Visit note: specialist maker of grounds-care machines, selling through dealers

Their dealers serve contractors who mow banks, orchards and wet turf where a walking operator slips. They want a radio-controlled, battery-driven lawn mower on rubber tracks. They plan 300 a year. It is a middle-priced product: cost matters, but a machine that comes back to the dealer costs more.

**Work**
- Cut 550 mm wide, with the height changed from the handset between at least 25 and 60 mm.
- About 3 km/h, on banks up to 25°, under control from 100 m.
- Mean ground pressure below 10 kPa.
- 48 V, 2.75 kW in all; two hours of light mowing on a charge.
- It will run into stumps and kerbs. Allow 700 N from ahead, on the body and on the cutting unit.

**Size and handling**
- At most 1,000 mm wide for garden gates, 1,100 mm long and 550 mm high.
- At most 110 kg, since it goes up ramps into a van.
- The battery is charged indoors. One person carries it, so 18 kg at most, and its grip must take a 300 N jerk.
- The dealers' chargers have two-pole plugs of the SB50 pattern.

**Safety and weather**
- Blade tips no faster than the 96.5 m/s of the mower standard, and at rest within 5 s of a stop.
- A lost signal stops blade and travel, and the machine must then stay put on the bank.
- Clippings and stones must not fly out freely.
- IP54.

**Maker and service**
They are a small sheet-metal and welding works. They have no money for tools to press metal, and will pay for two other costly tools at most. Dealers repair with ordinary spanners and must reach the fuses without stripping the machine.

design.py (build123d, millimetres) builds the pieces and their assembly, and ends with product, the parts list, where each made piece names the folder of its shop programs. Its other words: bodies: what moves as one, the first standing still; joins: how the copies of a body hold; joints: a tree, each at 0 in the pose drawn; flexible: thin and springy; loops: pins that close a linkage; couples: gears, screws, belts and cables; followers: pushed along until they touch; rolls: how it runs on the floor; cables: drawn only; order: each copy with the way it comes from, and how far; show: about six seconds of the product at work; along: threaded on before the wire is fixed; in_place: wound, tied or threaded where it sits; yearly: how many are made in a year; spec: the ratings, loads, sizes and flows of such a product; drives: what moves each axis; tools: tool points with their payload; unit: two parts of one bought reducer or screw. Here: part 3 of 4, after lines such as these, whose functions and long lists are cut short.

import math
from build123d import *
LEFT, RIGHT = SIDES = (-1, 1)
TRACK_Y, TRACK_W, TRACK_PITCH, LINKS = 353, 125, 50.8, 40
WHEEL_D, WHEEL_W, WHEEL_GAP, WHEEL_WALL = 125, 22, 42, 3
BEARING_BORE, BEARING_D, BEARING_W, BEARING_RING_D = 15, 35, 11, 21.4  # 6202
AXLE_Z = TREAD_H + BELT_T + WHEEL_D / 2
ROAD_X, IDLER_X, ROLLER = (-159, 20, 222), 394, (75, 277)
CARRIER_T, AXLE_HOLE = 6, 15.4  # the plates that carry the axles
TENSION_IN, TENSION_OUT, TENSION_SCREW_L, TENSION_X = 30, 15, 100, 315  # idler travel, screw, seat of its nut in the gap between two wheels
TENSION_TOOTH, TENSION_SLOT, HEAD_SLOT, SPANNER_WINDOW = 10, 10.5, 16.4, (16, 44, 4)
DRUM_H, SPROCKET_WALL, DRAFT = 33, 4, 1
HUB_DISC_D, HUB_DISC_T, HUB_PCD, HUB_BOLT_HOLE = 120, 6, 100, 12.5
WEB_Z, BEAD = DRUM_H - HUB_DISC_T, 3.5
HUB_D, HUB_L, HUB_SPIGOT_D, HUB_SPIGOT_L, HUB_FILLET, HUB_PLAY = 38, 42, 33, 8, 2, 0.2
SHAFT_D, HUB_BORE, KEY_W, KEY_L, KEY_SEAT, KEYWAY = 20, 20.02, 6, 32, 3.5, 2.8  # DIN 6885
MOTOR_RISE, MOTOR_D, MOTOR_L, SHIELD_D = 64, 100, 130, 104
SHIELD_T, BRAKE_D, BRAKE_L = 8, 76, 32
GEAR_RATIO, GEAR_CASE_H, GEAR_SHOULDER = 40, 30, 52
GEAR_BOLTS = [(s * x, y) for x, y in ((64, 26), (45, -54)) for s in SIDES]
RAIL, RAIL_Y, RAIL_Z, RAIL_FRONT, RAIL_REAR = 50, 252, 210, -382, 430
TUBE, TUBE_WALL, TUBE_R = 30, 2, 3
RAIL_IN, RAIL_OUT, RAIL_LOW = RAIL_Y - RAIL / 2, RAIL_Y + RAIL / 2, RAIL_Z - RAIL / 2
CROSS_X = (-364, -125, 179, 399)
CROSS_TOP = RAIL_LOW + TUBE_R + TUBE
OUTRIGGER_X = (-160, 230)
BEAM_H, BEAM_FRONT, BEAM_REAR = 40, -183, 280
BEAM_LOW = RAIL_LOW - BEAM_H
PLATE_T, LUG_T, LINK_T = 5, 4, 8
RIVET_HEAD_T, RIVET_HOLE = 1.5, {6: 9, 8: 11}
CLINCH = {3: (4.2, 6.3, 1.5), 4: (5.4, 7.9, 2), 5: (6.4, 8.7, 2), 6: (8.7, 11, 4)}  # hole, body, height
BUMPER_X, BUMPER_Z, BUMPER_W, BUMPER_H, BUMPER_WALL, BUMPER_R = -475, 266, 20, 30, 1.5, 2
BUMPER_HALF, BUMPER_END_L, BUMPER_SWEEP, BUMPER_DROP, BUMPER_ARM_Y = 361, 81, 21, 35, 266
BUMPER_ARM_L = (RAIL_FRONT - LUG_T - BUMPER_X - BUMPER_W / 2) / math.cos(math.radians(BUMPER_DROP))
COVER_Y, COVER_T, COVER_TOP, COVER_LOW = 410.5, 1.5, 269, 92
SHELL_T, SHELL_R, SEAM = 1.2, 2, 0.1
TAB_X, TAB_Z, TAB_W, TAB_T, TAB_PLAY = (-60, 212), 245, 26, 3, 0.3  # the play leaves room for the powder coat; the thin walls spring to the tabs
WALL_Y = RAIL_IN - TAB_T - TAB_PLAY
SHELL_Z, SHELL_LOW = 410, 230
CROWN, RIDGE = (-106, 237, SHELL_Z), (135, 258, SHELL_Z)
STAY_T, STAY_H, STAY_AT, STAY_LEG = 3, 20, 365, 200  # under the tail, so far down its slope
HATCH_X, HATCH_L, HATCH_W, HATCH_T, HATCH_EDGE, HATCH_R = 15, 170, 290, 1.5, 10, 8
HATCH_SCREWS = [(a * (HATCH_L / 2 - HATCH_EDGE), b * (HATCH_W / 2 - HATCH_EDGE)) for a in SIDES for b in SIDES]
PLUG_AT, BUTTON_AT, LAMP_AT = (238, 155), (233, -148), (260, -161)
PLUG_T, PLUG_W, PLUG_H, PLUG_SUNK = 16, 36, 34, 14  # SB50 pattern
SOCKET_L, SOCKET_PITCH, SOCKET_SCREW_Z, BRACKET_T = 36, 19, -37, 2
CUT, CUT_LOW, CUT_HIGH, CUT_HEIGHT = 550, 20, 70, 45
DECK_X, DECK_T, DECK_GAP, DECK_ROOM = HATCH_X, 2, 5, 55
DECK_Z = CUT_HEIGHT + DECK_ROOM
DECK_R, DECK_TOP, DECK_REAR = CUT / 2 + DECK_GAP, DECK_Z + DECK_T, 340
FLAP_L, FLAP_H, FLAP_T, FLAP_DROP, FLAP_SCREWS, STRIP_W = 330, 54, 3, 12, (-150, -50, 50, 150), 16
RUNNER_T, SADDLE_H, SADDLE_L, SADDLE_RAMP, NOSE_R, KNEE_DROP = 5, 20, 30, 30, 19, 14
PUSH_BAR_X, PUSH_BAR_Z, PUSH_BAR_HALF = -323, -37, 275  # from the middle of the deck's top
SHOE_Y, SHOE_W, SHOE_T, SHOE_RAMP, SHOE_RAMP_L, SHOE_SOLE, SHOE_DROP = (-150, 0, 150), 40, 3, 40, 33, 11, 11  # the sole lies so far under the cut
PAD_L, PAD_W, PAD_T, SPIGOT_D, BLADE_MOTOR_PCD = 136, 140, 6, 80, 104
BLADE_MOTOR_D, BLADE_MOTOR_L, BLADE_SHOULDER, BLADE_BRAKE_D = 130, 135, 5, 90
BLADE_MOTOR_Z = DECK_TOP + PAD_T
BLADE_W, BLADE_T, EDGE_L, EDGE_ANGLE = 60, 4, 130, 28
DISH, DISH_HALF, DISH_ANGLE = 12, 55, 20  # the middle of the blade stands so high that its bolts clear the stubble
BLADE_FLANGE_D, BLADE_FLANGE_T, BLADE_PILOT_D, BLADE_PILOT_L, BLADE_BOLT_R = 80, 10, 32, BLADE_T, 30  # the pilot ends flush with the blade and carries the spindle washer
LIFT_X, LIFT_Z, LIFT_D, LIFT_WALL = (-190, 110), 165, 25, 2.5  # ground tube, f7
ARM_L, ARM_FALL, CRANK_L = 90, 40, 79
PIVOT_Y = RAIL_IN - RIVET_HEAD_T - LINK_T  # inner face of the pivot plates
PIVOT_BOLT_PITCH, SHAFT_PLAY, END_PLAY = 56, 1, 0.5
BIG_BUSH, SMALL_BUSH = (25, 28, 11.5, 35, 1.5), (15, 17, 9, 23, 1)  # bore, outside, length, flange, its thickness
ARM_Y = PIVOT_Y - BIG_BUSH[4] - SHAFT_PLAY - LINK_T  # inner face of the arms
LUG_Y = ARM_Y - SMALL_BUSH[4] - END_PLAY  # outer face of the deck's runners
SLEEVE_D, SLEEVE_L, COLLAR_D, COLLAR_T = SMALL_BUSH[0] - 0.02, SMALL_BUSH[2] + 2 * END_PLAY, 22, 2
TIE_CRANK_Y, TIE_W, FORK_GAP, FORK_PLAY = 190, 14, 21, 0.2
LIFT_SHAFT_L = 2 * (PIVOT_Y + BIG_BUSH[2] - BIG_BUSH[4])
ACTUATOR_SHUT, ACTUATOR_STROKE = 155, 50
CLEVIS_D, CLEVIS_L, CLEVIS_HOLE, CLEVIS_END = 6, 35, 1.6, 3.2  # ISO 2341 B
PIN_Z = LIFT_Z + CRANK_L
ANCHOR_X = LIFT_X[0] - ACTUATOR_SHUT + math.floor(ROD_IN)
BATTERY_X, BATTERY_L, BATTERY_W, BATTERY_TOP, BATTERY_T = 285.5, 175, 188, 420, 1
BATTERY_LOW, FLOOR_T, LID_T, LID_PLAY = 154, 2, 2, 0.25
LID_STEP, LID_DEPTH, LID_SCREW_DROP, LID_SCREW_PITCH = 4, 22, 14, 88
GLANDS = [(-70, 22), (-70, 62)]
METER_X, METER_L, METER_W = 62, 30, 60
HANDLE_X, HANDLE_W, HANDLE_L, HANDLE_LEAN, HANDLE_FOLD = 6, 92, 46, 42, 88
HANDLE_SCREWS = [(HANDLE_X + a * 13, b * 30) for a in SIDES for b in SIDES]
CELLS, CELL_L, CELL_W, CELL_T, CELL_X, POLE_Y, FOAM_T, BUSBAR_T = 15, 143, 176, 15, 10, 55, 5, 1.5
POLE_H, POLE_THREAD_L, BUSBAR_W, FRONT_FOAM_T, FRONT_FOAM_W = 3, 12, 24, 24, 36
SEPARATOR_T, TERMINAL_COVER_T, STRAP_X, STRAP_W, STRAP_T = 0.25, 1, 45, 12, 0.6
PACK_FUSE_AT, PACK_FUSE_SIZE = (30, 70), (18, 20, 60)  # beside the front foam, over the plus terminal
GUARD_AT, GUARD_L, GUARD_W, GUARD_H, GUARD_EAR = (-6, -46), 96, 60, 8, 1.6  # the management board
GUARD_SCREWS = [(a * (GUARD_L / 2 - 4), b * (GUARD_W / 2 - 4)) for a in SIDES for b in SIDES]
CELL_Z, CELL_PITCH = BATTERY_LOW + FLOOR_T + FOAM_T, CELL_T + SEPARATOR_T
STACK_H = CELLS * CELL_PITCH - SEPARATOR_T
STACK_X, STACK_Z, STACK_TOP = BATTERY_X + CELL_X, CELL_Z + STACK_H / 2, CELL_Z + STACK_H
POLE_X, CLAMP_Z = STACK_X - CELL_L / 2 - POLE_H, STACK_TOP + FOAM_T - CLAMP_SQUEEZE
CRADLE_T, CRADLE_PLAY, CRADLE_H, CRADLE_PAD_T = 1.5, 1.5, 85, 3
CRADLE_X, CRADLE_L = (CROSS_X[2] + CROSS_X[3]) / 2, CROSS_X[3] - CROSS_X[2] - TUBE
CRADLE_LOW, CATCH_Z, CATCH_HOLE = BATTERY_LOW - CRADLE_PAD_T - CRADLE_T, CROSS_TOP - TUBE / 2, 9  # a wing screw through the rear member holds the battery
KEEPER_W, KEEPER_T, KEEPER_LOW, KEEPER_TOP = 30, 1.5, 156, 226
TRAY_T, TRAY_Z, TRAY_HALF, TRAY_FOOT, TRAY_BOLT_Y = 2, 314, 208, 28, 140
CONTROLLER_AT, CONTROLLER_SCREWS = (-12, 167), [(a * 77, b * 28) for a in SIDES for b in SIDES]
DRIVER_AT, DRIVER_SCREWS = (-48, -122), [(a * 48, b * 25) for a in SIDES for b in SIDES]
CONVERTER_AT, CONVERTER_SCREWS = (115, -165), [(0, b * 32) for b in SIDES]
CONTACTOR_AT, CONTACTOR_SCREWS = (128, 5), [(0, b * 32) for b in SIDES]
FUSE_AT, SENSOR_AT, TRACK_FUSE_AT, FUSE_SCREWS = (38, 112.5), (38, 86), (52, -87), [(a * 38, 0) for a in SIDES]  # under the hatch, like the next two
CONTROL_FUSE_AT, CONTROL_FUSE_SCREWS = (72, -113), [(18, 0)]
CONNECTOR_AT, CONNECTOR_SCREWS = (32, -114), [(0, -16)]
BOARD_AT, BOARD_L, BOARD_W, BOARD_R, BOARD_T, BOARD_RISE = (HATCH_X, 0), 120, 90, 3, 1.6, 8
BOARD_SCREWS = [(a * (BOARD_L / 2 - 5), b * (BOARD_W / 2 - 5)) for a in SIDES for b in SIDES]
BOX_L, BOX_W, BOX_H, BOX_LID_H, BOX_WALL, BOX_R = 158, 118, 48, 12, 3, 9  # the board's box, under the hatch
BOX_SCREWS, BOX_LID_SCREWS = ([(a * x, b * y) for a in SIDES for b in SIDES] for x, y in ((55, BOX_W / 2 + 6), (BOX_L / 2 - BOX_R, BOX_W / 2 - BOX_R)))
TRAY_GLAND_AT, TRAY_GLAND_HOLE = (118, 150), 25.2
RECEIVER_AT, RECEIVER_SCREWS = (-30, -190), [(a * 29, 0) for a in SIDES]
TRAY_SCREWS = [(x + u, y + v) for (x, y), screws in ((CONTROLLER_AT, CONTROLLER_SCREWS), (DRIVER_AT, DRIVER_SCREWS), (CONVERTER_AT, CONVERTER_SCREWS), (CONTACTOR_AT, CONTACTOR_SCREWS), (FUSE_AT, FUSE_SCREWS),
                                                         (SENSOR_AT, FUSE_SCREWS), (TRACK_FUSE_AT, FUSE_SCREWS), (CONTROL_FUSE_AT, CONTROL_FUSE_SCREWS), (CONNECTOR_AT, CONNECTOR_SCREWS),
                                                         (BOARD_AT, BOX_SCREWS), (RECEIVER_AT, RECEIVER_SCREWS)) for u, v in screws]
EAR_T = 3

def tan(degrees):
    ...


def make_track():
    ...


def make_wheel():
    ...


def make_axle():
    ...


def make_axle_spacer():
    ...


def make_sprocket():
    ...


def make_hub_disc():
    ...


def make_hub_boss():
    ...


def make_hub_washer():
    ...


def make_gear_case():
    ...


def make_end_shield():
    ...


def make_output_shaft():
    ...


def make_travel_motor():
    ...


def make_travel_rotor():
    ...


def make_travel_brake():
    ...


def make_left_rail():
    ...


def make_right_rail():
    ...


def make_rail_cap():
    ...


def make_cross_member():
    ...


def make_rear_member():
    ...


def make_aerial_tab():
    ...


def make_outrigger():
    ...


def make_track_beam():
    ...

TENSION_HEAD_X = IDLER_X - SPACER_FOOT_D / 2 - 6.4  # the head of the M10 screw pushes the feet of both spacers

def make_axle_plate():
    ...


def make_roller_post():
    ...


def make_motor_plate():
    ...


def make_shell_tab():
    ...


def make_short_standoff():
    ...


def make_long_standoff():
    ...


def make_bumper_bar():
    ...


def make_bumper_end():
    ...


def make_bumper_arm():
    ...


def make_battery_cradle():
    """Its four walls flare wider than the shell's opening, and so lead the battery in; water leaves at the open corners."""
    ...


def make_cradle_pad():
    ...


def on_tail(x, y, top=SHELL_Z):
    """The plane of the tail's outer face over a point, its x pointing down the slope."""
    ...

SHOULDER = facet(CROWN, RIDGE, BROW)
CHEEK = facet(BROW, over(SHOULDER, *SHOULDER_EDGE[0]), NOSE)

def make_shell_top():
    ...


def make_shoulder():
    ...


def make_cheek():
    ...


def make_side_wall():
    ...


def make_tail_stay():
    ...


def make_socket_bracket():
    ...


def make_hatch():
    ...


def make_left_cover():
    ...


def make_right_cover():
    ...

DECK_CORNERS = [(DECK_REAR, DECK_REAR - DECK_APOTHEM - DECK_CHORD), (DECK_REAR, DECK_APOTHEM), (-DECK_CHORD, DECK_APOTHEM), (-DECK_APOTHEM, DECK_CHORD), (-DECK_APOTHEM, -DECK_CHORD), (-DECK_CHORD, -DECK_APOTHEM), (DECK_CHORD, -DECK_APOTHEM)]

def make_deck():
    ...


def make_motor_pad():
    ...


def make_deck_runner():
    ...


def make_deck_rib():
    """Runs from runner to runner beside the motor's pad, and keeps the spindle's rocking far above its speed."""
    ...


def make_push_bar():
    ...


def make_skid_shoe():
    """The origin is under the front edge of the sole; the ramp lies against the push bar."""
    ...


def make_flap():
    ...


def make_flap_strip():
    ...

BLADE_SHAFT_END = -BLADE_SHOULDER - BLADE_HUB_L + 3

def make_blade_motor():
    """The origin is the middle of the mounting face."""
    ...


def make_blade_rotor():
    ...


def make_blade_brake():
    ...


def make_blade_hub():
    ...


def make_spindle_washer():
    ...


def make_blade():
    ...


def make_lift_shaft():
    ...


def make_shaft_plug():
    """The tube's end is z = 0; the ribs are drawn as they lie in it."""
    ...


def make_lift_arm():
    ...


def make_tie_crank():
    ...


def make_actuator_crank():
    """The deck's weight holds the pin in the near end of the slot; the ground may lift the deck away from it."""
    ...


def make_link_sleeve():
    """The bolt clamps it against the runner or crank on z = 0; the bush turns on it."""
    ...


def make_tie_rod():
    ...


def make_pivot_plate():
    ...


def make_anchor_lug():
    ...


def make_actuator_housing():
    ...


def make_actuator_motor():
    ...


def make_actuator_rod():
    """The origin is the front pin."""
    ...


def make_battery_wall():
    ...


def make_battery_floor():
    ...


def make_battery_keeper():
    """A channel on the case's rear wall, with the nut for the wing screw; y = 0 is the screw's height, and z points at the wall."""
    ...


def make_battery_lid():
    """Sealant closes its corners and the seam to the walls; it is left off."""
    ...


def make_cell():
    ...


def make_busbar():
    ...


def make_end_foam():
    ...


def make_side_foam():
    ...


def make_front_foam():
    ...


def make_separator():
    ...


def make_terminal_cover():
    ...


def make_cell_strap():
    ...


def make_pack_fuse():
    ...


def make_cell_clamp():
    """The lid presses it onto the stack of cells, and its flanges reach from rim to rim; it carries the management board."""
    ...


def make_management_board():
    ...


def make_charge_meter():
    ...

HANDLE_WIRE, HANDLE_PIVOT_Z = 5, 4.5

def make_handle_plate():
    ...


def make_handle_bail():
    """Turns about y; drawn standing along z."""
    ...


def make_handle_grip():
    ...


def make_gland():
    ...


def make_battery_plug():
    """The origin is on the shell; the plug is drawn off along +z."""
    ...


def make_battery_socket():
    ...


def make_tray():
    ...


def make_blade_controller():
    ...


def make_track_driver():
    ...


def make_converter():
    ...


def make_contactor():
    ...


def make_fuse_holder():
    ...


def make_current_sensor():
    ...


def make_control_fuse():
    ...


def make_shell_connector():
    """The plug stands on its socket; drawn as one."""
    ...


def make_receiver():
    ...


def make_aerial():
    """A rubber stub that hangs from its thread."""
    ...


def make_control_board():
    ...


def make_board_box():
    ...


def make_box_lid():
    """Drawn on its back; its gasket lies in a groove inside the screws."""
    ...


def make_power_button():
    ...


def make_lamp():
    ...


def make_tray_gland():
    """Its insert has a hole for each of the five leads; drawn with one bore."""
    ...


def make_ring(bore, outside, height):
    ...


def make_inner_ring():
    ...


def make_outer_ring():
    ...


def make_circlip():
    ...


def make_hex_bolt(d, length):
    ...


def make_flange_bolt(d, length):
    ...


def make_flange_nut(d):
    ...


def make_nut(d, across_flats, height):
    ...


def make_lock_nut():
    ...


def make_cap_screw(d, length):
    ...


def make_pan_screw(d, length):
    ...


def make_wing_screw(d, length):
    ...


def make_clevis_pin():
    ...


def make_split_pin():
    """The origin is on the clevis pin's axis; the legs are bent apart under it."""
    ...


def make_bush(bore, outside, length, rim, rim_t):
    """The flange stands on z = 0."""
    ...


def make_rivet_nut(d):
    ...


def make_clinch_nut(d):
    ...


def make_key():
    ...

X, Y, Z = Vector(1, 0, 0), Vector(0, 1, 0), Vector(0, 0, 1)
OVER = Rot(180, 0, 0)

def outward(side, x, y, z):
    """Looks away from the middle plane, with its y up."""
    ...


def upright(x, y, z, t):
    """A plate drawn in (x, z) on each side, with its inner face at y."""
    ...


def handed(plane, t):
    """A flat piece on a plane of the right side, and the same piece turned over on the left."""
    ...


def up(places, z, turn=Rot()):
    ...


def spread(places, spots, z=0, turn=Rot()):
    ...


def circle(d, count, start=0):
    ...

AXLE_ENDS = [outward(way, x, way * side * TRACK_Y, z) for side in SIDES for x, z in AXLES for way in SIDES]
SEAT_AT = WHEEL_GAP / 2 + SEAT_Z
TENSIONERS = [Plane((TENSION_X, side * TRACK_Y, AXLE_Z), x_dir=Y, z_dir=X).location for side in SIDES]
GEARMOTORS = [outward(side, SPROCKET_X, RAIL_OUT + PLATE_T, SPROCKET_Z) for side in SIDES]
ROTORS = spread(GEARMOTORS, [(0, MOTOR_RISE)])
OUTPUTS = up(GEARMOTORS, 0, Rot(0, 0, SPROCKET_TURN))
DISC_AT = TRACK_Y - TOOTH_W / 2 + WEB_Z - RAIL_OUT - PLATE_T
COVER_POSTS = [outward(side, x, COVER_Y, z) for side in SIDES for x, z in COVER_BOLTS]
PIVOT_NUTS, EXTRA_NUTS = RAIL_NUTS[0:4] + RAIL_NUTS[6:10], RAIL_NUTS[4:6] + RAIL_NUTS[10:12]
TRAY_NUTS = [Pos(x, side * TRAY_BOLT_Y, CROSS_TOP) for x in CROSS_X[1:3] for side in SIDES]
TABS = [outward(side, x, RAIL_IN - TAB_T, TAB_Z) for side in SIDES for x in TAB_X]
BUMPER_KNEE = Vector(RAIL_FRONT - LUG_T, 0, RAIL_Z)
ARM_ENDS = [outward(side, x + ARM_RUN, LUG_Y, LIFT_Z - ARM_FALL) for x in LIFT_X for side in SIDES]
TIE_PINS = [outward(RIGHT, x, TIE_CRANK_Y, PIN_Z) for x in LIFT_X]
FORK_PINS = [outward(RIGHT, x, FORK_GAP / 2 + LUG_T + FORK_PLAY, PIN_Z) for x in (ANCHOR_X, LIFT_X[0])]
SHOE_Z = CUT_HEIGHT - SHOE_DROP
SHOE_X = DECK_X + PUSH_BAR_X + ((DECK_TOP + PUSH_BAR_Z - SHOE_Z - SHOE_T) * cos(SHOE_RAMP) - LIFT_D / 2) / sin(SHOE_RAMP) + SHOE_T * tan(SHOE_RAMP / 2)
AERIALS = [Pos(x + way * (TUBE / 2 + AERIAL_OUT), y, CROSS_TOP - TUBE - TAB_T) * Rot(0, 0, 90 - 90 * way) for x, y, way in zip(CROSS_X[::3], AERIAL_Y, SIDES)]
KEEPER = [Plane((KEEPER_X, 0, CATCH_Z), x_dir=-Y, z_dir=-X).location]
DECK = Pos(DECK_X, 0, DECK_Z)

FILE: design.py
FLAP = [Plane((DECK_X + DECK_REAR + 2 * DECK_T, (DECK_CORNERS[0][1] + DECK_CORNERS[1][1]) / 2, DECK_Z - FLAP_DROP), x_dir=Y, z_dir=X).location]
FLAP_SPOTS = [(u, 0) for u in FLAP_SCREWS]
SPINDLE = [Pos(DECK_X, 0, CUT_HEIGHT + DISH) * Rot(0, 0, 90)]
SPINDLE_FACE = BLADE_MOTOR_Z - CUT_HEIGHT - DISH
LID = [Pos(BATTERY_X, 0, BATTERY_TOP)]

LID_SCREWS = [Plane(Vector(BATTERY_X, 0, BATTERY_TOP - LID_SCREW_DROP) + way * half + Z.cross(way) * (s * LID_SCREW_PITCH / 2), z_dir=way).location
              for way, half in ((-X, BATTERY_L / 2), (X, BATTERY_L / 2), (-Y, BATTERY_W / 2), (Y, BATTERY_W / 2)) for s in SIDES]
CLAMP = [Pos(STACK_X, 0, CLAMP_Z)]
GUARD = spread(CLAMP, [GUARD_AT], BOARD_RISE)
STACK_FRONT = [Plane((STACK_X - CELL_L / 2, 0, STACK_Z), x_dir=Z, z_dir=-X).location]
BUSBARS = [Plane((POLE_X, POLE_Y * (-1) ** k, CELL_Z + k * CELL_PITCH - SEPARATOR_T / 2), x_dir=Y, z_dir=-X).location for k in range(1, CELLS)]
END_POLES = [Plane((POLE_X, s * POLE_Y, STACK_Z - s * (STACK_H - CELL_T) / 2), x_dir=Y, z_dir=-X).location for s in SIDES]  # minus above, plus below
BAIL = Pos(BATTERY_X + HANDLE_X, 0, BATTERY_TOP + HANDLE_PIVOT_Z) * Rot(0, -HANDLE_LEAN, 0)
PLUG, BUTTON, LAMP = ([on_tail(*spot).location] for spot in (PLUG_AT, BUTTON_AT, LAMP_AT))
BRACKET = [PLUG[0] * Plane.YZ.offset(-PLUG_T / 2 - BRACKET_T).location]
SOCKET_SPOTS = [(s * SOCKET_PITCH / 2, SOCKET_SCREW_Z) for s in SIDES]
TRAY = [Pos(0, 0, TRAY_Z)]
BOX = spread(TRAY, [BOARD_AT], TRAY_T)
BOARD = up(BOX, BOARD_RISE)
HATCH = [Pos(HATCH_X, 0, SHELL_Z + SHELL_T)]

PLACES = {
    "Left rail": [Pos(RAIL_FRONT, -RAIL_Y, RAIL_Z)],
    "Right rail": [Pos(RAIL_FRONT, RAIL_Y, RAIL_Z)],
    "Rail cap": [Plane((x, side * RAIL_Y, RAIL_Z), x_dir=Y, z_dir=X * way).location for x, way in ((RAIL_FRONT, -1), (RAIL_REAR, 1)) for side in SIDES],
    "Cross member": [Pos(x, 0, CROSS_TOP - TUBE / 2) * Rot(0, 0, 90) for x in CROSS_X[:3]],
    "Rear member": [Pos(CROSS_X[3], 0, CROSS_TOP - TUBE / 2) * Rot(0, 0, 90)],
    "Aerial tab": AERIALS,
    "Outrigger": [Pos(x, side * (RAIL_IN + TUBE_R), RAIL_LOW - TUBE / 2) * Rot(0, 0, side * 90) for side in SIDES for x in OUTRIGGER_X],
    "Track beam": [Pos(BEAM_FRONT, side * TRACK_Y, BEAM_LOW + BEAM_H / 2) for side in SIDES],
    "Axle plate": upright(0, TRACK_Y - CARRIER_T / 2, AXLE_Z, CARRIER_T),
    "Roller post": upright(ROLLER[0], TRACK_Y - CARRIER_T / 2, ROLLER[1], CARRIER_T),
    "Motor plate": up(GEARMOTORS, -PLATE_T),
    "Shell tab": TABS,
    "Short standoff": COVER_POSTS[0:2] + COVER_POSTS[3:5],
    "Long standoff": COVER_POSTS[2::3],
    "Anchor lug": upright(ANCHOR_X, FORK_GAP / 2, PIN_Z, LUG_T),
    "Battery cradle": [Pos(CRADLE_X, 0, CRADLE_LOW)],
    "Cradle pad": [Pos(BATTERY_X, 0, BATTERY_LOW - CRADLE_PAD_T)],
    "Bumper arm": [Pos(BUMPER_KNEE + Y * (side * BUMPER_ARM_Y)) * Rot(0, BUMPER_DROP, 0) * Pos(-BUMPER_ARM_L / 2, 0, 0) for side in SIDES],
    "Bumper bar": [Pos(BUMPER_X, 0, BUMPER_Z) * Rot(0, 0, -90)],
    "Bumper end": [Pos(BUMPER_X, side * BUMPER_HALF, BUMPER_Z) * Rot(90 + 90 * side, 0, 0) * Rot(0, 0, BUMPER_SWEEP - 90) for side in SIDES],
    "Rivet nut M8": PIVOT_NUTS + EXTRA_NUTS,
    "Rivet nut M6": TRAY_NUTS,
    "Accessory bolt": up(EXTRA_NUTS, RIVET_HEAD_T),
    "Track": [outward(LEFT, 0, -side * TRACK_Y, 0) for side in SIDES],
    "Axle": AXLE_ENDS[::2],
    "Axle spacer": up(AXLE_ENDS, CARRIER_T / 2),
    "Wheel": up(AXLE_ENDS, WHEEL_GAP / 2),
    "Inner ring": up(AXLE_ENDS, SEAT_AT),
    "Outer ring": up(AXLE_ENDS, SEAT_AT),
    "Circlip": up(AXLE_ENDS, SEAT_AT + BEARING_W),
    "Axle washer": up(AXLE_ENDS, SEAT_AT + BEARING_W),
    "Axle nut": up(AXLE_ENDS, SEAT_AT + BEARING_W + 2),
    "Tension screw": up(TENSIONERS, TENSION_HEAD_X - TENSION_X),
    "Tension nut": TENSIONERS,
    "Jam nut": up(TENSIONERS, -TENSION_TOOTH, OVER),
    "Gear case": GEARMOTORS,
    "End shield": ROTORS,
    "Travel motor": ROTORS,
    "Travel rotor": ROTORS,
    "Travel brake": up(ROTORS, -SHIELD_T - MOTOR_L),
    "Output shaft": OUTPUTS,
    "Gearmotor bolt": spread(GEARMOTORS, GEAR_BOLTS, -PLATE_T, OVER),
    "Key": [place * Plane((SHAFT_D / 2 - KEY_SEAT, 0, z), x_dir=Z, z_dir=X).location
            for place, z in (*[(output, GEAR_SHOULDER + HUB_L / 2 - 1) for output in OUTPUTS], (SPINDLE[0], SPINDLE_FACE + (BLADE_SHAFT_END - BLADE_SHOULDER) / 2))],
    "Hub boss": up(OUTPUTS, GEAR_SHOULDER),
    "Hub disc": up(OUTPUTS, DISC_AT),
    "Sprocket": up(OUTPUTS, DISC_AT - WEB_Z),
    "Sprocket bolt": spread(OUTPUTS, circle(HUB_PCD, 4), DISC_AT + HUB_DISC_T),
    "Sprocket washer": spread(OUTPUTS, circle(HUB_PCD, 4), DISC_AT - SPROCKET_WALL, OVER),
    "Sprocket nut": spread(OUTPUTS, circle(HUB_PCD, 4), DISC_AT - SPROCKET_WALL - 2.5, OVER),
    "Hub washer": up(OUTPUTS, GEAR_SHOULDER + HUB_L),
    "Lock washer": up(OUTPUTS, GEAR_SHOULDER + HUB_L + LUG_T),
    "Hub screw, thread lock": up(OUTPUTS, GEAR_SHOULDER + HUB_L + LUG_T + 2),
    "Lift shaft": [outward(LEFT, x, 0, LIFT_Z) for x in LIFT_X],
    "Shaft plug": [outward(side, x, LIFT_SHAFT_L / 2, LIFT_Z) for x in LIFT_X for side in SIDES],
    "Lift arm": [place * Rot(0, 0, -math.degrees(math.asin(ARM_FALL / ARM_L))) for x in LIFT_X for place in upright(x, ARM_Y, LIFT_Z, LINK_T)],
    "Tie crank": [outward(RIGHT, x, TIE_CRANK_Y - LUG_T, LIFT_Z) * Rot(0, 0, 90) for x in LIFT_X],
    "Actuator crank": up(upright(LIFT_X[0], FORK_GAP / 2, LIFT_Z, LUG_T), 0, Rot(0, 0, 90)),
    "Pivot plate": [outward(side, x, PIVOT_Y, LIFT_Z) for x in LIFT_X for side in SIDES],
    "Pivot bush": [outward(side, x, PIVOT_Y, LIFT_Z) * OVER for x in LIFT_X for side in SIDES],
    "Pivot bolt": up(PIVOT_NUTS, RIVET_HEAD_T + LINK_T),
    "Tie rod": [outward(RIGHT, LIFT_X[1], TIE_CRANK_Y + END_PLAY + SMALL_BUSH[4], PIN_Z)],
    "Link bush": up(ARM_ENDS + TIE_PINS, END_PLAY + SMALL_BUSH[4], OVER),
    "Link sleeve": ARM_ENDS + TIE_PINS,
    "Link bolt": up(ARM_ENDS, -RUNNER_T, OVER) + up(TIE_PINS, -LUG_T, OVER),
    "Link nut": up(ARM_ENDS + TIE_PINS, SLEEVE_L + COLLAR_T),
    "Actuator housing": [Pos(ANCHOR_X, 0, PIN_Z) * Rot(0, 90, 0)],
    "Actuator motor": [Pos(ANCHOR_X, 0, PIN_Z) * Rot(0, 90, 0)],
    "Actuator rod": [Pos(LIFT_X[0], 0, PIN_Z) * Rot(0, 90, 0)],
    "Actuator pin": FORK_PINS,
    "Actuator washer": up(FORK_PINS, -FORK_GAP - 2 * (LUG_T + FORK_PLAY), OVER),
    "Split pin": up(FORK_PINS, CLEVIS_END - CLEVIS_L, Rot(-90, 0, 0)),
    "Deck": [DECK],
    "Motor pad": up([DECK], DECK_T),
    "Deck runner": upright(DECK_X, LUG_Y - RUNNER_T, DECK_TOP, RUNNER_T),
    "Deck rib": [Plane((DECK_X + way * PAD_L / 2, 0, DECK_TOP), x_dir=Y * way, z_dir=X * way).location for way in SIDES],
    "Push bar": [outward(LEFT, DECK_X + PUSH_BAR_X, 0, DECK_TOP + PUSH_BAR_Z)],
    "Skid shoe": [Pos(SHOE_X, y, SHOE_Z) for y in SHOE_Y],
    "Flap": FLAP,
    "Flap strip": up(FLAP, FLAP_T),
    "Flap screw, thread lock": spread(FLAP, FLAP_SPOTS, FLAP_T + DECK_T),
    "Blade motor": [Pos(DECK_X, 0, BLADE_MOTOR_Z)],
    "Blade rotor": up(SPINDLE, SPINDLE_FACE),
    "Blade brake": [Pos(DECK_X, 0, BLADE_MOTOR_Z + BLADE_MOTOR_L) * OVER],
    "Blade motor bolt": spread([DECK], circle(BLADE_MOTOR_PCD, 4, 45), 0, OVER),
    "Blade hub": up(SPINDLE, BLADE_T),
    "Blade": SPINDLE,
    "Blade bolt": spread(SPINDLE, circle(2 * BLADE_BOLT_R, 2), 0, OVER),
    "Spindle washer": up(SPINDLE, 0, OVER),
    "Spindle bolt, thread lock": up(SPINDLE, -LUG_T, OVER),
    "Tray": TRAY,
    "Tray bolt": up(TRAY_NUTS, RIVET_HEAD_T + TRAY_T),
    "Blade controller": spread(TRAY, [CONTROLLER_AT], TRAY_T),
    "Track driver": spread(TRAY, [DRIVER_AT], TRAY_T),
    "Converter": spread(TRAY, [CONVERTER_AT], TRAY_T),
    "Contactor": spread(TRAY, [CONTACTOR_AT], TRAY_T),
    "Main fuse": spread(TRAY, [FUSE_AT], TRAY_T),
    "Current sensor": spread(TRAY, [SENSOR_AT], TRAY_T),
    "Track fuse": spread(TRAY, [TRACK_FUSE_AT], TRAY_T),
    "Control fuse": spread(TRAY, [CONTROL_FUSE_AT], TRAY_T),
    "Shell connector": spread(TRAY, [CONNECTOR_AT], TRAY_T),
    "Board box": BOX,
    "Box lid": up(BOX, BOX_H + BOX_LID_H, OVER),
    "Box screw": spread(BOX, BOX_LID_SCREWS, BOX_H + BOX_LID_H),
    "Unit screw, thread lock": spread(TRAY, TRAY_SCREWS[:-len(RECEIVER_SCREWS)], TRAY_T + EAR_T),
    "Receiver screw, nylon patch": spread(TRAY, TRAY_SCREWS[-len(RECEIVER_SCREWS):], TRAY_T + EAR_T),
    "Tray gland": spread(TRAY, [TRAY_GLAND_AT], TRAY_T),
    "Tray gland nut": spread(TRAY, [TRAY_GLAND_AT], 0, OVER),
    "Board standoff": spread(GUARD, GUARD_SCREWS, -BOARD_RISE),
    "Control board": BOARD,
    "Board screw, thread lock": spread(BOARD, BOARD_SCREWS, BOARD_T) + spread(GUARD, GUARD_SCREWS, GUARD_EAR),
    "Receiver": spread(TRAY, [RECEIVER_AT], TRAY_T),
    "Aerial": AERIALS,
    "Aerial nut": up(AERIALS, TAB_T),
    "Shell top": [Pos(0, 0, SHELL_Z)],
    "Shoulder": handed(SHOULDER, SHELL_T),
    "Cheek": handed(CHEEK, SHELL_T),
    "Side wall": upright(0, WALL_Y - SHELL_T, SHELL_LOW, SHELL_T),
    "Tail stay": [on_tail(RIDGE[0], 0).location * Pos(STAY_AT, 0, -SHELL_T - STAY_H / 2) * Rot(0, -90, 0)],
    "Socket bracket": BRACKET,
    "Battery socket": PLUG,
    "Socket screw, nylon patch": spread(BRACKET, SOCKET_SPOTS, BRACKET_T + PLUG_T),
    "Power button": BUTTON,
    "Button nut": up(BUTTON, -SHELL_T, OVER),
    "Lamp": LAMP,
    "Lamp nut": up(LAMP, -SHELL_T, OVER),
    "Shell bolt": up(TABS, TAB_T),
    "Hatch": HATCH,
    "Hatch screw, thread lock": spread(HATCH, HATCH_SCREWS, HATCH_T),
    "Left cover": [outward(LEFT, 0, COVER_Y, AXLE_Z)],
    "Right cover": [outward(RIGHT, 0, COVER_Y, AXLE_Z)],
    "Cover washer": up(COVER_POSTS, COVER_T),
    "Cover bolt, thread lock": up(COVER_POSTS, COVER_T + 1.6),
    "Battery floor": [Pos(BATTERY_X, 0, BATTERY_LOW)],
    "Battery wall": [outward(side, BATTERY_X, -BATTERY_W / 2, BATTERY_LOW + FLOOR_T) for side in SIDES],
    "Battery keeper": KEEPER,
    "Battery screw": [Plane((CROSS_X[3] + TUBE / 2, 0, CATCH_Z), x_dir=Y, z_dir=X).location],
    "End foam": [Pos(STACK_X, 0, z) for z in (CELL_Z - FOAM_T, STACK_TOP)],
    "Side foam": [*[outward(side, STACK_X, CELL_W / 2, STACK_Z) for side in SIDES], Plane((STACK_X + CELL_L / 2, 0, STACK_Z), x_dir=Y, z_dir=X).location],
    "Cell": [Pos(STACK_X, 0, CELL_Z + CELL_T / 2 + k * CELL_PITCH) * Rot(180 * k, 0, 0) for k in range(CELLS)],
    "Separator": [Pos(STACK_X, 0, CELL_Z + CELL_T + k * CELL_PITCH) for k in range(CELLS - 1)],
    "Cell strap": [Pos(STACK_X + s * STRAP_X, 0, STACK_Z) for s in SIDES],
    "Busbar": BUSBARS,
    "Terminal bolt": END_POLES + spread(BUSBARS, [(0, s * CELL_PITCH / 2) for s in SIDES], BUSBAR_T),
    "Front foam": STACK_FRONT,
    "Terminal cover": up(STACK_FRONT, FRONT_FOAM_T),
    "Pack fuse": [Pos(STACK_X - CELL_L / 2 - PACK_FUSE_SIZE[0] / 2, PACK_FUSE_AT[0], CELL_Z + PACK_FUSE_AT[1])],
    "Cell clamp": CLAMP,
    "Management board": GUARD,
    "Battery lid": up(LID, -LID_T),
    "Lid screw, thread lock": LID_SCREWS,
    "Charge meter": spread(LID, [(METER_X, 0)]),
    "Gland": spread(LID, GLANDS),
    "Gland nut": spread(LID, GLANDS, -LID_T, OVER),
    "Handle plate": spread(LID, [(HANDLE_X, 0)]),
    "Handle bail": [BAIL],
    "Handle grip": up([BAIL], HANDLE_L),
    "Handle screw, thread lock": spread(LID, HANDLE_SCREWS, 1.5),
    "Battery plug": PLUG,
    "Clinch nut M3": spread(BRACKET, SOCKET_SPOTS, 0, OVER),
    "Clinch nut M4": spread(TRAY, TRAY_SCREWS, 0, OVER) + spread(LID, HANDLE_SCREWS, -LID_T, OVER) + up(LID_SCREWS, -BATTERY_T - LID_PLAY - LID_T, OVER),
    "Clinch nut M5": spread(HATCH, HATCH_SCREWS, -SHELL_T, OVER) + spread(FLAP, FLAP_SPOTS, -DECK_T, OVER),
    "Clinch nut M6": up(TABS, -TAB_PLAY - SHELL_T, OVER) + up(KEEPER, KEEPER_T),
}

if __name__ == "__main__":
    left_rail = make_left_rail()
    right_rail = make_right_rail()
    rail_cap = make_rail_cap()
    cross_member = make_cross_member()
    rear_member = make_rear_member()
    aerial_tab = make_aerial_tab()
    outrigger = make_outrigger()
    track_beam = make_track_beam()
    axle_plate = make_axle_plate()
    roller_post = make_roller_post()
    motor_plate = make_motor_plate()
    shell_tab = make_shell_tab()
    short_standoff = make_short_standoff()
    long_standoff = make_long_standoff()
    anchor_lug = make_anchor_lug()
    battery_cradle = make_battery_cradle()
    cradle_pad = make_cradle_pad()
    bumper_arm = make_bumper_arm()
    bumper_bar = make_bumper_bar()
    bumper_end = make_bumper_end()
    rivet_nut_m8 = make_rivet_nut(8)
    rivet_nut_m6 = make_rivet_nut(6)
    flange_bolt_m8x20 = make_flange_bolt(8, 20)
    track = make_track()
    axle = make_axle()
    axle_spacer = make_axle_spacer()
    wheel = make_wheel()
    inner_ring = make_inner_ring()
    outer_ring = make_outer_ring()
    circlip = make_circlip()
    axle_washer = make_ring(13, 20, 2)
    lock_nut = make_lock_nut()
    tension_screw = make_hex_bolt(10, TENSION_SCREW_L)
    tension_nut = make_nut(10, 16, 8.4)
    jam_nut = make_nut(10, 16, 5)
    gear_case = make_gear_case()
    end_shield = make_end_shield()
    travel_motor = make_travel_motor()
    travel_rotor = make_travel_rotor()
    travel_brake = make_travel_brake()
    output_shaft = make_output_shaft()
    key = make_key()
    hub_boss = make_hub_boss()
    hub_disc = make_hub_disc()
    sprocket = make_sprocket()
    sprocket_bolt = make_hex_bolt(12, 30)
    sprocket_washer = make_ring(13, 24, 2.5)
    hub_washer = make_hub_washer()
    lock_washer = make_ring(8.1, 14.8, 2)
    hub_screw = make_cap_screw(8, 25)
    lift_shaft = make_lift_shaft()
    shaft_plug = make_shaft_plug()
    lift_arm = make_lift_arm()
    tie_crank = make_tie_crank()
    actuator_crank = make_actuator_crank()
    pivot_plate = make_pivot_plate()
    pivot_bush = make_bush(*BIG_BUSH)
    flange_bolt_m8x30 = make_flange_bolt(8, 30)
    tie_rod = make_tie_rod()
    link_bush = make_bush(*SMALL_BUSH)
    link_sleeve = make_link_sleeve()
    link_nut = make_flange_nut(8)
    actuator_housing = make_actuator_housing()
    actuator_motor = make_actuator_motor()
    actuator_rod = make_actuator_rod()
    actuator_pin = make_clevis_pin()
    actuator_washer = make_ring(6.4, 12, 1.6)
    split_pin = make_split_pin()
    deck = make_deck()
    motor_pad = make_motor_pad()
    deck_runner = make_deck_runner()
    deck_rib = make_deck_rib()
    push_bar = make_push_bar()
    skid_shoe = make_skid_shoe()
    flap = make_flap()
    flap_strip = make_flap_strip()
    flap_screw = make_cap_screw(5, 10)
    blade_motor = make_blade_motor()
    blade_rotor = make_blade_rotor()
    blade_brake = make_blade_brake()
    blade_hub = make_blade_hub()
    blade = make_blade()
    flange_bolt_m8x16 = make_flange_bolt(8, 16)
    spindle_washer = make_spindle_washer()
    spindle_bolt = make_hex_bolt(10, 30)
    tray = make_tray()
    flange_bolt_m6x20 = make_flange_bolt(6, 20)
    blade_controller = make_blade_controller()
    track_driver = make_track_driver()
    converter = make_converter()
    contactor = make_contactor()
    fuse_holder = make_fuse_holder()
    current_sensor = make_current_sensor()
    control_fuse = make_control_fuse()
    shell_connector = make_shell_connector()
    board_box = make_board_box()
    box_lid = make_box_lid()
    box_screw = make_pan_screw(4, 20)
    unit_screw = make_pan_screw(4, 8)
    receiver_screw = make_pan_screw(4, 8)
    tray_gland = make_tray_gland()
    tray_gland_nut = make_nut(25, 32, 6)
    board_standoff = make_ring(3, CLINCH[3][0], BOARD_RISE)
    control_board = make_control_board()
    board_screw = make_pan_screw(3, 6)
    receiver = make_receiver()
    aerial = make_aerial()
    aerial_nut = make_nut(6, 8, 2)
    shell_top = make_shell_top()
    shoulder = make_shoulder()
    cheek = make_cheek()
    side_wall = make_side_wall()
    tail_stay = make_tail_stay()
    socket_bracket = make_socket_bracket()
    battery_socket = make_battery_socket()
    socket_screw = make_cap_screw(3, 20)
    power_button = make_power_button()
    button_nut = make_nut(22, 25, 3)
    lamp = make_lamp()
    lamp_nut = make_nut(8, 10, 2)
    flange_bolt_m6x12 = make_flange_bolt(6, 12)
    hatch = make_hatch()
    hatch_screw = make_cap_screw(5, 8)
    left_cover = make_left_cover()
    right_cover = make_right_cover()
    cover_washer = make_ring(8.4, 16, 1.6)
    cover_bolt = make_hex_bolt(8, 16)
    battery_floor = make_battery_floor()
    battery_wall = make_battery_wall()
    battery_keeper = make_battery_keeper()
    battery_screw = make_wing_screw(6, 40)
    end_foam = make_end_foam()
    side_foam = make_side_foam()
    cell = make_cell()
    separator = make_separator()
    cell_strap = make_cell_strap()
    busbar = make_busbar()
    flange_bolt_m5x10 = make_flange_bolt(5, 10)
    front_foam = make_front_foam()
    terminal_cover = make_terminal_cover()
    pack_fuse = make_pack_fuse()
    cell_clamp = make_cell_clamp()
    management_board = make_management_board()
    battery_lid = make_battery_lid()
    pan_screw_m4 = make_pan_screw(4, 6)
    charge_meter = make_charge_meter()
    gland = make_gland()
    gland_nut = make_nut(16, 19, 2.8)
    handle_plate = make_handle_plate()
    handle_bail = make_handle_bail()
    handle_grip = make_handle_grip()

    battery_plug = make_battery_plug()
    clinch_nut_m3 = make_clinch_nut(3)
    clinch_nut_m4 = make_clinch_nut(4)
    clinch_nut_m5 = make_clinch_nut(5)
    clinch_nut_m6 = make_clinch_nut(6)
    assembly = Compound(children=[
        *[place * left_rail for place in PLACES["Left rail"]],  # Left rail
        *[place * right_rail for place in PLACES["Right rail"]],  # Right rail
        *[place * rail_cap for place in PLACES["Rail cap"]],  # Rail cap
        *[place * cross_member for place in PLACES["Cross member"]],  # Cross member
        *[place * rear_member for place in PLACES["Rear member"]],  # Rear member
        *[place * aerial_tab for place in PLACES["Aerial tab"]],  # Aerial tab
        *[place * outrigger for place in PLACES["Outrigger"]],  # Outrigger
        *[place * track_beam for place in PLACES["Track beam"]],  # Track beam
        *[place * axle_plate for place in PLACES["Axle plate"]],  # Axle plate
        *[place * roller_post for place in PLACES["Roller post"]],  # Roller post
        *[place * motor_plate for place in PLACES["Motor plate"]],  # Motor plate
        *[place * shell_tab for place in PLACES["Shell tab"]],  # Shell tab
        *[place * short_standoff for place in PLACES["Short standoff"]],  # Short standoff
        *[place * long_standoff for place in PLACES["Long standoff"]],  # Long standoff
        *[place * anchor_lug for place in PLACES["Anchor lug"]],  # Anchor lug
        *[place * battery_cradle for place in PLACES["Battery cradle"]],  # Battery cradle
        *[place * cradle_pad for place in PLACES["Cradle pad"]],  # Cradle pad
        *[place * bumper_arm for place in PLACES["Bumper arm"]],  # Bumper arm
        *[place * bumper_bar for place in PLACES["Bumper bar"]],  # Bumper bar
        *[place * bumper_end for place in PLACES["Bumper end"]],  # Bumper end
        *[place * rivet_nut_m8 for place in PLACES["Rivet nut M8"]],  # Rivet nut M8
        *[place * rivet_nut_m6 for place in PLACES["Rivet nut M6"]],  # Rivet nut M6
        *[place * flange_bolt_m8x20 for place in PLACES["Accessory bolt"]],  # Accessory bolt
        *[place * track for place in PLACES["Track"]],  # Track
        *[place * axle for place in PLACES["Axle"]],  # Axle
        *[place * axle_spacer for place in PLACES["Axle spacer"]],  # Axle spacer
        *[place * wheel for place in PLACES["Wheel"]],  # Wheel
        *[place * inner_ring for place in PLACES["Inner ring"]],  # Inner ring
        *[place * outer_ring for place in PLACES["Outer ring"]],  # Outer ring
        *[place * circlip for place in PLACES["Circlip"]],  # Circlip
        *[place * axle_washer for place in PLACES["Axle washer"]],  # Axle washer
        *[place * lock_nut for place in PLACES["Axle nut"]],  # Axle nut
        *[place * tension_screw for place in PLACES["Tension screw"]],  # Tension screw
        *[place * tension_nut for place in PLACES["Tension nut"]],  # Tension nut
        *[place * jam_nut for place in PLACES["Jam nut"]],  # Jam nut
        *[place * gear_case for place in PLACES["Gear case"]],  # Gear case
        *[place * end_shield for place in PLACES["End shield"]],  # End shield
        *[place * travel_motor for place in PLACES["Travel motor"]],  # Travel motor
        *[place * travel_rotor for place in PLACES["Travel rotor"]],  # Travel rotor
        *[place * travel_brake for place in PLACES["Travel brake"]],  # Travel brake
        *[place * output_shaft for place in PLACES["Output shaft"]],  # Output shaft
        *[place * flange_bolt_m8x20 for place in PLACES["Gearmotor bolt"]],  # Gearmotor bolt
        *[place * key for place in PLACES["Key"]],  # Key
        *[place * hub_boss for place in PLACES["Hub boss"]],  # Hub boss
        *[place * hub_disc for place in PLACES["Hub disc"]],  # Hub disc
        *[place * sprocket for place in PLACES["Sprocket"]],  # Sprocket
        *[place * sprocket_bolt for place in PLACES["Sprocket bolt"]],  # Sprocket bolt
        *[place * sprocket_washer for place in PLACES["Sprocket washer"]],  # Sprocket washer
        *[place * lock_nut for place in PLACES["Sprocket nut"]],  # Sprocket nut
        *[place * hub_washer for place in PLACES["Hub washer"]],  # Hub washer
        *[place * lock_washer for place in PLACES["Lock washer"]],  # Lock washer
        *[place * hub_screw for place in PLACES["Hub screw, thread lock"]],  # Hub screw, thread lock
        *[place * lift_shaft for place in PLACES["Lift shaft"]],  # Lift shaft
        *[place * shaft_plug for place in PLACES["Shaft plug"]],  # Shaft plug
        *[place * lift_arm for place in PLACES["Lift arm"]],  # Lift arm
        *[place * tie_crank for place in PLACES["Tie crank"]],  # Tie crank
        *[place * actuator_crank for place in PLACES["Actuator crank"]],  # Actuator crank
        *[place * pivot_plate for place in PLACES["Pivot plate"]],  # Pivot plate
        *[place * pivot_bush for place in PLACES["Pivot bush"]],  # Pivot bush
        *[place * flange_bolt_m8x30 for place in PLACES["Pivot bolt"]],  # Pivot bolt
        *[place * tie_rod for place in PLACES["Tie rod"]],  # Tie rod
        *[place * link_bush for place in PLACES["Link bush"]],  # Link bush
        *[place * link_sleeve for place in PLACES["Link sleeve"]],  # Link sleeve
        *[place * flange_bolt_m8x30 for place in PLACES["Link bolt"]],  # Link bolt
        *[place * link_nut for place in PLACES["Link nut"]],  # Link nut
        *[place * actuator_housing for place in PLACES["Actuator housing"]],  # Actuator housing
        *[place * actuator_motor for place in PLACES["Actuator motor"]],  # Actuator motor
        *[place * actuator_rod for place in PLACES["Actuator rod"]],  # Actuator rod
        *[place * actuator_pin for place in PLACES["Actuator pin"]],  # Actuator pin
        *[place * actuator_washer for place in PLACES["Actuator washer"]],  # Actuator washer
        *[place * split_pin for place in PLACES["Split pin"]],  # Split pin
        *[place * deck for place in PLACES["Deck"]],  # Deck
        *[place * motor_pad for place in PLACES["Motor pad"]],  # Motor pad
        *[place * deck_runner for place in PLACES["Deck runner"]],  # Deck runner
        *[place * deck_rib for place in PLACES["Deck rib"]],  # Deck rib
        *[place * push_bar for place in PLACES["Push bar"]],  # Push bar
        *[place * skid_shoe for place in PLACES["Skid shoe"]],  # Skid shoe
        *[place * flap for place in PLACES["Flap"]],  # Flap
        *[place * flap_strip for place in PLACES["Flap strip"]],  # Flap strip
        *[place * flap_screw for place in PLACES["Flap screw, thread lock"]],  # Flap screw, thread lock
        *[place * blade_motor for place in PLACES["Blade motor"]],  # Blade motor
        *[place * blade_rotor for place in PLACES["Blade rotor"]],  # Blade rotor
        *[place * blade_brake for place in PLACES["Blade brake"]],  # Blade brake
        *[place * flange_bolt_m8x20 for place in PLACES["Blade motor bolt"]],  # Blade motor bolt
        *[place * blade_hub for place in PLACES["Blade hub"]],  # Blade hub
        *[place * blade for place in PLACES["Blade"]],  # Blade
        *[place * flange_bolt_m8x16 for place in PLACES["Blade bolt"]],  # Blade bolt
        *[place * spindle_washer for place in PLACES["Spindle washer"]],  # Spindle washer
        *[place * spindle_bolt for place in PLACES["Spindle bolt, thread lock"]],  # Spindle bolt, thread lock
        *[place * tray for place in PLACES["Tray"]],  # Tray
        *[place * flange_bolt_m6x20 for place in PLACES["Tray bolt"]],  # Tray bolt
        *[place * blade_controller for place in PLACES["Blade controller"]],  # Blade controller
        *[place * track_driver for place in PLACES["Track driver"]],  # Track driver
        *[place * converter for place in PLACES["Converter"]],  # Converter
        *[place * contactor for place in PLACES["Contactor"]],  # Contactor
        *[place * fuse_holder for place in PLACES["Main fuse"]],  # Main fuse
        *[place * current_sensor for place in PLACES["Current sensor"]],  # Current sensor
        *[place * fuse_holder for place in PLACES["Track fuse"]],  # Track fuse
        *[place * control_fuse for place in PLACES["Control fuse"]],  # Control fuse
        *[place * shell_connector for place in PLACES["Shell connector"]],  # Shell connector
        *[place * board_box for place in PLACES["Board box"]],  # Board box
        *[place * box_lid for place in PLACES["Box lid"]],  # Box lid
        *[place * box_screw for place in PLACES["Box screw"]],  # Box screw
        *[place * unit_screw for place in PLACES["Unit screw, thread lock"]],  # Unit screw, thread lock
        *[place * receiver_screw for place in PLACES["Receiver screw, nylon patch"]],  # Receiver screw, nylon patch
        *[place * tray_gland for place in PLACES["Tray gland"]],  # Tray gland
        *[place * tray_gland_nut for place in PLACES["Tray gland nut"]],  # Tray gland nut
        *[place * board_standoff for place in PLACES["Board standoff"]],  # Board standoff
        *[place * control_board for place in PLACES["Control board"]],  # Control board
        *[place * board_screw for place in PLACES["Board screw, thread lock"]],  # Board screw, thread lock
        *[place * receiver for place in PLACES["Receiver"]],  # Receiver
        *[place * aerial for place in PLACES["Aerial"]],  # Aerial
        *[place * aerial_nut for place in PLACES["Aerial nut"]],  # Aerial nut
        *[place * shell_top for place in PLACES["Shell top"]],  # Shell top
        *[place * shoulder for place in PLACES["Shoulder"]],  # Shoulder
        *[place * cheek for place in PLACES["Cheek"]],  # Cheek
        *[place * side_wall for place in PLACES["Side wall"]],  # Side wall
        *[place * tail_stay for place in PLACES["Tail stay"]],  # Tail stay
        *[place * socket_bracket for place in PLACES["Socket bracket"]],  # Socket bracket
        *[place * battery_socket for place in PLACES["Battery socket"]],  # Battery socket
        *[place * socket_screw for place in PLACES["Socket screw, nylon patch"]],  # Socket screw, nylon patch
        *[place * power_button for place in PLACES["Power button"]],  # Power button
        *[place * button_nut for place in PLACES["Button nut"]],  # Button nut
        *[place * lamp for place in PLACES["Lamp"]],  # Lamp
        *[place * lamp_nut for place in PLACES["Lamp nut"]],  # Lamp nut
        *[place * flange_bolt_m6x12 for place in PLACES["Shell bolt"]],  # Shell bolt
        *[place * hatch for place in PLACES["Hatch"]],  # Hatch
        *[place * hatch_screw for place in PLACES["Hatch screw, thread lock"]],  # Hatch screw, thread lock
        *[place * left_cover for place in PLACES["Left cover"]],  # Left cover
        *[place * right_cover for place in PLACES["Right cover"]],  # Right cover
        *[place * cover_washer for place in PLACES["Cover washer"]],  # Cover washer
        *[place * cover_bolt for place in PLACES["Cover bolt, thread lock"]],  # Cover bolt, thread lock
        *[place * battery_floor for place in PLACES["Battery floor"]],  # Battery floor
        *[place * battery_wall for place in PLACES["Battery wall"]],  # Battery wall
        *[place * battery_keeper for place in PLACES["Battery keeper"]],  # Battery keeper
        *[place * battery_screw for place in PLACES["Battery screw"]],  # Battery screw
        *[place * end_foam for place in PLACES["End foam"]],  # End foam
        *[place * side_foam for place in PLACES["Side foam"]],  # Side foam
        *[place * cell for place in PLACES["Cell"]],  # Cell
        *[place * separator for place in PLACES["Separator"]],  # Separator
        *[place * cell_strap for place in PLACES["Cell strap"]],  # Cell strap
        *[place * busbar for place in PLACES["Busbar"]],  # Busbar
        *[place * flange_bolt_m5x10 for place in PLACES["Terminal bolt"]],  # Terminal bolt
        *[place * front_foam for place in PLACES["Front foam"]],  # Front foam
        *[place * terminal_cover for place in PLACES["Terminal cover"]],  # Terminal cover
        *[place * pack_fuse for place in PLACES["Pack fuse"]],  # Pack fuse
        *[place * cell_clamp for place in PLACES["Cell clamp"]],  # Cell clamp
        *[place * management_board for place in PLACES["Management board"]],  # Management board
        *[place * battery_lid for place in PLACES["Battery lid"]],  # Battery lid
        *[place * pan_screw_m4 for place in PLACES["Lid screw, thread lock"]],  # Lid screw, thread lock
        *[place * charge_meter for place in PLACES["Charge meter"]],  # Charge meter
        *[place * gland for place in PLACES["Gland"]],  # Gland
        *[place * gland_nut for place in PLACES["Gland nut"]],  # Gland nut
        *[place * handle_plate for place in PLACES["Handle plate"]],  # Handle plate
        *[place * handle_bail for place in PLACES["Handle bail"]],  # Handle bail
        *[place * handle_grip for place in PLACES["Handle grip"]],  # Handle grip
        *[place * pan_screw_m4 for place in PLACES["Handle screw, thread lock"]],  # Handle screw, thread lock
        *[place * battery_plug for place in PLACES["Battery plug"]],  # Battery plug
        *[place * clinch_nut_m3 for place in PLACES["Clinch nut M3"]],  # Clinch nut M3
        *[place * clinch_nut_m4 for place in PLACES["Clinch nut M4"]],  # Clinch nut M4
        *[place * clinch_nut_m5 for place in PLACES["Clinch nut M5"]],  # Clinch nut M5
        *[place * clinch_nut_m6 for place in PLACES["Clinch nut M6"]],  # Clinch nut M6
    ])


# ---- The product


def copies(name, *numbers):
    """The names of a piece's copies: all of them, or those with these numbers."""
    return [f"{name}-{k}" for k in numbers or range(1, len(PLACES[name]) + 1)]


def every(*names):
    return [copy for name in names for copy in copies(name)]


def half(side, *names):
    """The copies of pieces that stand on one side."""
    return [copy for name in names for copy, place in zip(copies(name), PLACES[name]) if place.position.Y * side > 0]


def place_of(copy):
    name, number = copy.rsplit("-", 1)
    return PLACES[name][int(number) - 1]


def axis_of(copy):
    return Plane(place_of(copy)).z_dir


def put(names, way, travel):
    return {"put": [names] if isinstance(names, str) else names, "from": list(way), "travel": travel}


def along_axis(names, travel):
    """Each copy comes along its own axis (from behind, if travel is negative); those that share a way come together."""
    ways = {}
    for copy in names:
        ways.setdefault(tuple(round(v, 6) + 0 for v in axis_of(copy) * math.copysign(1, travel)), []).append(copy)
    return [put(together, way, abs(travel)) for way, together in ways.items()]


def group(name, first, *steps):
    return {"group": name, "steps": [{"put": first}, *steps]}


def joined(kind, these, those):
    """Joins copies pair by pair; a shorter list is shared out evenly."""
    count = max(len(these), len(those))
    return [[these[k * len(these) // count], those[k * len(those) // count], kind] for k in range(count)]


def hinge(name, on, moves, at, **more):
    return {"name": name, "type": "hinge", "on": on, "moves": moves, "at": list(at), "axis": [0, 1, 0], **more}


def made(name, material, finish, **more):
    return {name: {"folder": name.lower().replace(" ", "_"), "material": material, "finish": finish, **more}}


def all_made(material, finish, *names):
    return {name: entry for each in names for name, entry in made(each, material, finish).items()}


def thread(male, d, pitch, start, end, x=0, y=0):
    return {"male": male, "d": d, "pitch": pitch, "from": [x, y, start], "to": [x, y, end]}


def bought(name, material, finish, grams, *threads):
    return {"bought": name, "material": material, "finish": finish, "grams": grams, **({"threads": list(threads)} if threads else {})}


def flange_bolt(d, length, finish="zinc steel"):
    pitch, grams = {(5, 10): (0.8, 4.2), (6, 12): (1, 7.5), (6, 20): (1, 9), (8, 16): (1.25, 15.9), (8, 20): (1.25, 17.1), (8, 30): (1.25, 20.3)}[d, length]
    return bought(f"hex flange bolt M{d} x {length}, class 8.8, zinc plated, DIN 6921, with thread lock", "steel, class 8.8", finish, grams, thread(True, d, pitch, -2 * pitch, -length))


def lead(d, finish, *corners, starts_on="frame"):
    """A cable along corners, each rounded to three and a half diameters."""
    points = [Vector(corner) for corner in corners]
    ways = [(b - a).normalized() for a, b in zip(points, points[1:])]
    stops = [(points[0], ways[0])]
    for corner, into, out in zip(points[1:], ways, ways[1:]):
        back = 3.5 * d * tan(into.get_angle(out) / 2)
        stops += [(corner - into * back, into), (corner + out * back, out)]
    stops.append((points[-1], ways[-1]))
    return {"d": d, "finish": finish, "through": [["frame" if k else starts_on, list(point), list(way)] for k, (point, way) in enumerate(stops)]}


def slung(d, finish, *points, on=()):
    """A free loop through points; the first and the last only give the ways at its ends. on: the bodies of its first points."""
    points = [Vector(p) for p in points]
    bodies = [*on, *["frame"] * len(points)]
    ways = [points[1] - points[0], *[(b - a).normalized() + (c - b).normalized() for a, b, c in zip(points[1:], points[2:], points[3:-1])], points[-1] - points[-2]]
    return {"d": d, "finish": finish, "through": [[body, list(p), list(way.normalized())] for body, p, way in zip(bodies, points[1:], ways)]}


def end_to_end(first, second):
    return {**first, "through": first["through"] + second["through"]}


def twin(d, apart, *corners, **more):
    """A red and a black lead, side by side."""
    return [lead(d, finish, *[Vector(corner) + Vector(apart) * (s / 2) for corner in corners], **more) for s, finish in zip(SIDES, (RED, BLACK))]


def point(name, x, y, z, number=1):
    """A point of a copy, from its own coordinates."""
    return (PLACES[name][number - 1] * Pos(x, y, z)).position


STEEL, STRONG_STEEL, SHEET, BLACK_PAINT, WHITE_PAINT = "mild steel S235", "structural steel S355", "steel DC01", "black paint", "white paint"
RED, BLACK, WHITE, GREY = "red plastic", "black rubber", "white plastic", "grey plastic"
GEARMOTOR = "brushed DC motor 48 V 350 W with 40:1 spur gearbox, 75 rpm, and spring-applied brake 12 V 2 N m, IP54"
BLADE_MOTOR = "brushless motor 48 V 2000 W, 4.2 N m, 4500 rpm, with Hall sensors and spring-applied brake 12 V 15 W, 5 N m, IP54"
ACTUATOR = f"electric linear actuator 12 V, 1500 N, 6 mm/s, stroke {ACTUATOR_STROKE}, self-locking, with end switches"
TRAY_GLAND_KIND = "cable gland M25 x 1.5, with five-hole insert, nylon, IP68"
BOARD_BOX = "flanged box 158 x 118 x 60, IP65, with gasketed lid, brass inserts and membrane cable entries"
HANDLE = "folding case handle 92 mm with friction stop"
NAMES = {LEFT: "left", RIGHT: "right"}
WHEELS = [f"{NAMES[side]} {axle} {'outer' if way == side else 'inner'}" for side in SIDES for axle in ("first wheel", "second wheel", "third wheel", "idler", "roller") for way in SIDES]
RAILS = ["Left rail-1", "Right rail-1"]
TRAY_NUT_COUNT = len(TRAY_SCREWS)
UNIT_NUTS, LID_NUTS = copies("Clinch nut M4")[:TRAY_NUT_COUNT], copies("Clinch nut M4")[TRAY_NUT_COUNT:]
HATCH_NUTS, FLAP_NUTS = copies("Clinch nut M5")[:4], copies("Clinch nut M5")[4:]
UNITS = every("Blade controller", "Track driver", "Converter", "Contactor", "Main fuse", "Current sensor", "Track fuse", "Control fuse", "Shell connector", "Receiver", "Board box")


def rocker(k):
    """A lift shaft with what is welded to it."""
    return [f"Lift shaft-{k}", f"Tie crank-{k}", *copies("Lift arm", 2 * k - 1, 2 * k), *(copies("Actuator crank") if k == 1 else [])]


def link_pins(*numbers):
    return [copy for name in ("Link sleeve", "Link bolt", "Link nut") for copy in copies(name, *numbers)]


def link_steps(*numbers):
    """Each bolt is brought in from the nearer end of the machine, or from above, and pushed outward through its sleeve."""
    bolts = [{"put": [bolt], "path": [list(axis_of(bolt) * 32), [0, 0, 100] if k > 4 else [math.copysign(300, place_of(bolt).position.X), 0, 0]]} for k, bolt in zip(numbers, copies("Link bolt", *numbers))]
    return [*along_axis(copies("Link sleeve", *numbers), 12), *bolts, *along_axis(copies("Link nut", *numbers), 15)]


def rocker_steps(k):
    sides = (2 * k - 1, 2 * k)
    steps = [put(copy, Y * math.copysign(1, place_of(copy).position.Y), 260) for copy in sorted(rocker(k)[1:], key=lambda copy: abs(place_of(copy).position.Y))]
    steps += along_axis(copies("Link bush", *sides), 12)
    for n in sides:
        steps += [group(f"pivot {n}", [f"Pivot plate-{n}"], *along_axis([f"Pivot bush-{n}"], 15)), put(f"@pivot {n}", axis_of(f"Pivot plate-{n}"), 15)]
    return [group(f"rocker {k}", [f"Lift shaft-{k}"], *steps, *along_axis(copies("Shaft plug", *sides), 15)), put(f"@rocker {k}", -Z, 160)]


def wheel_steps(k, beside_rail=False):
    way = axis_of(f"Wheel-{k}")
    return [put(f"Axle spacer-{k}", way, 10 if beside_rail else 58), group(f"wheel {k}", [f"Wheel-{k}"], put([f"Inner ring-{k}", f"Outer ring-{k}"], way, 20), put(f"Circlip-{k}", way, 10)),
            {"put": [f"@wheel {k}"], "path": [list(way * 15), [0, 0, 100]]} if beside_rail else put(f"@wheel {k}", way, 45)]
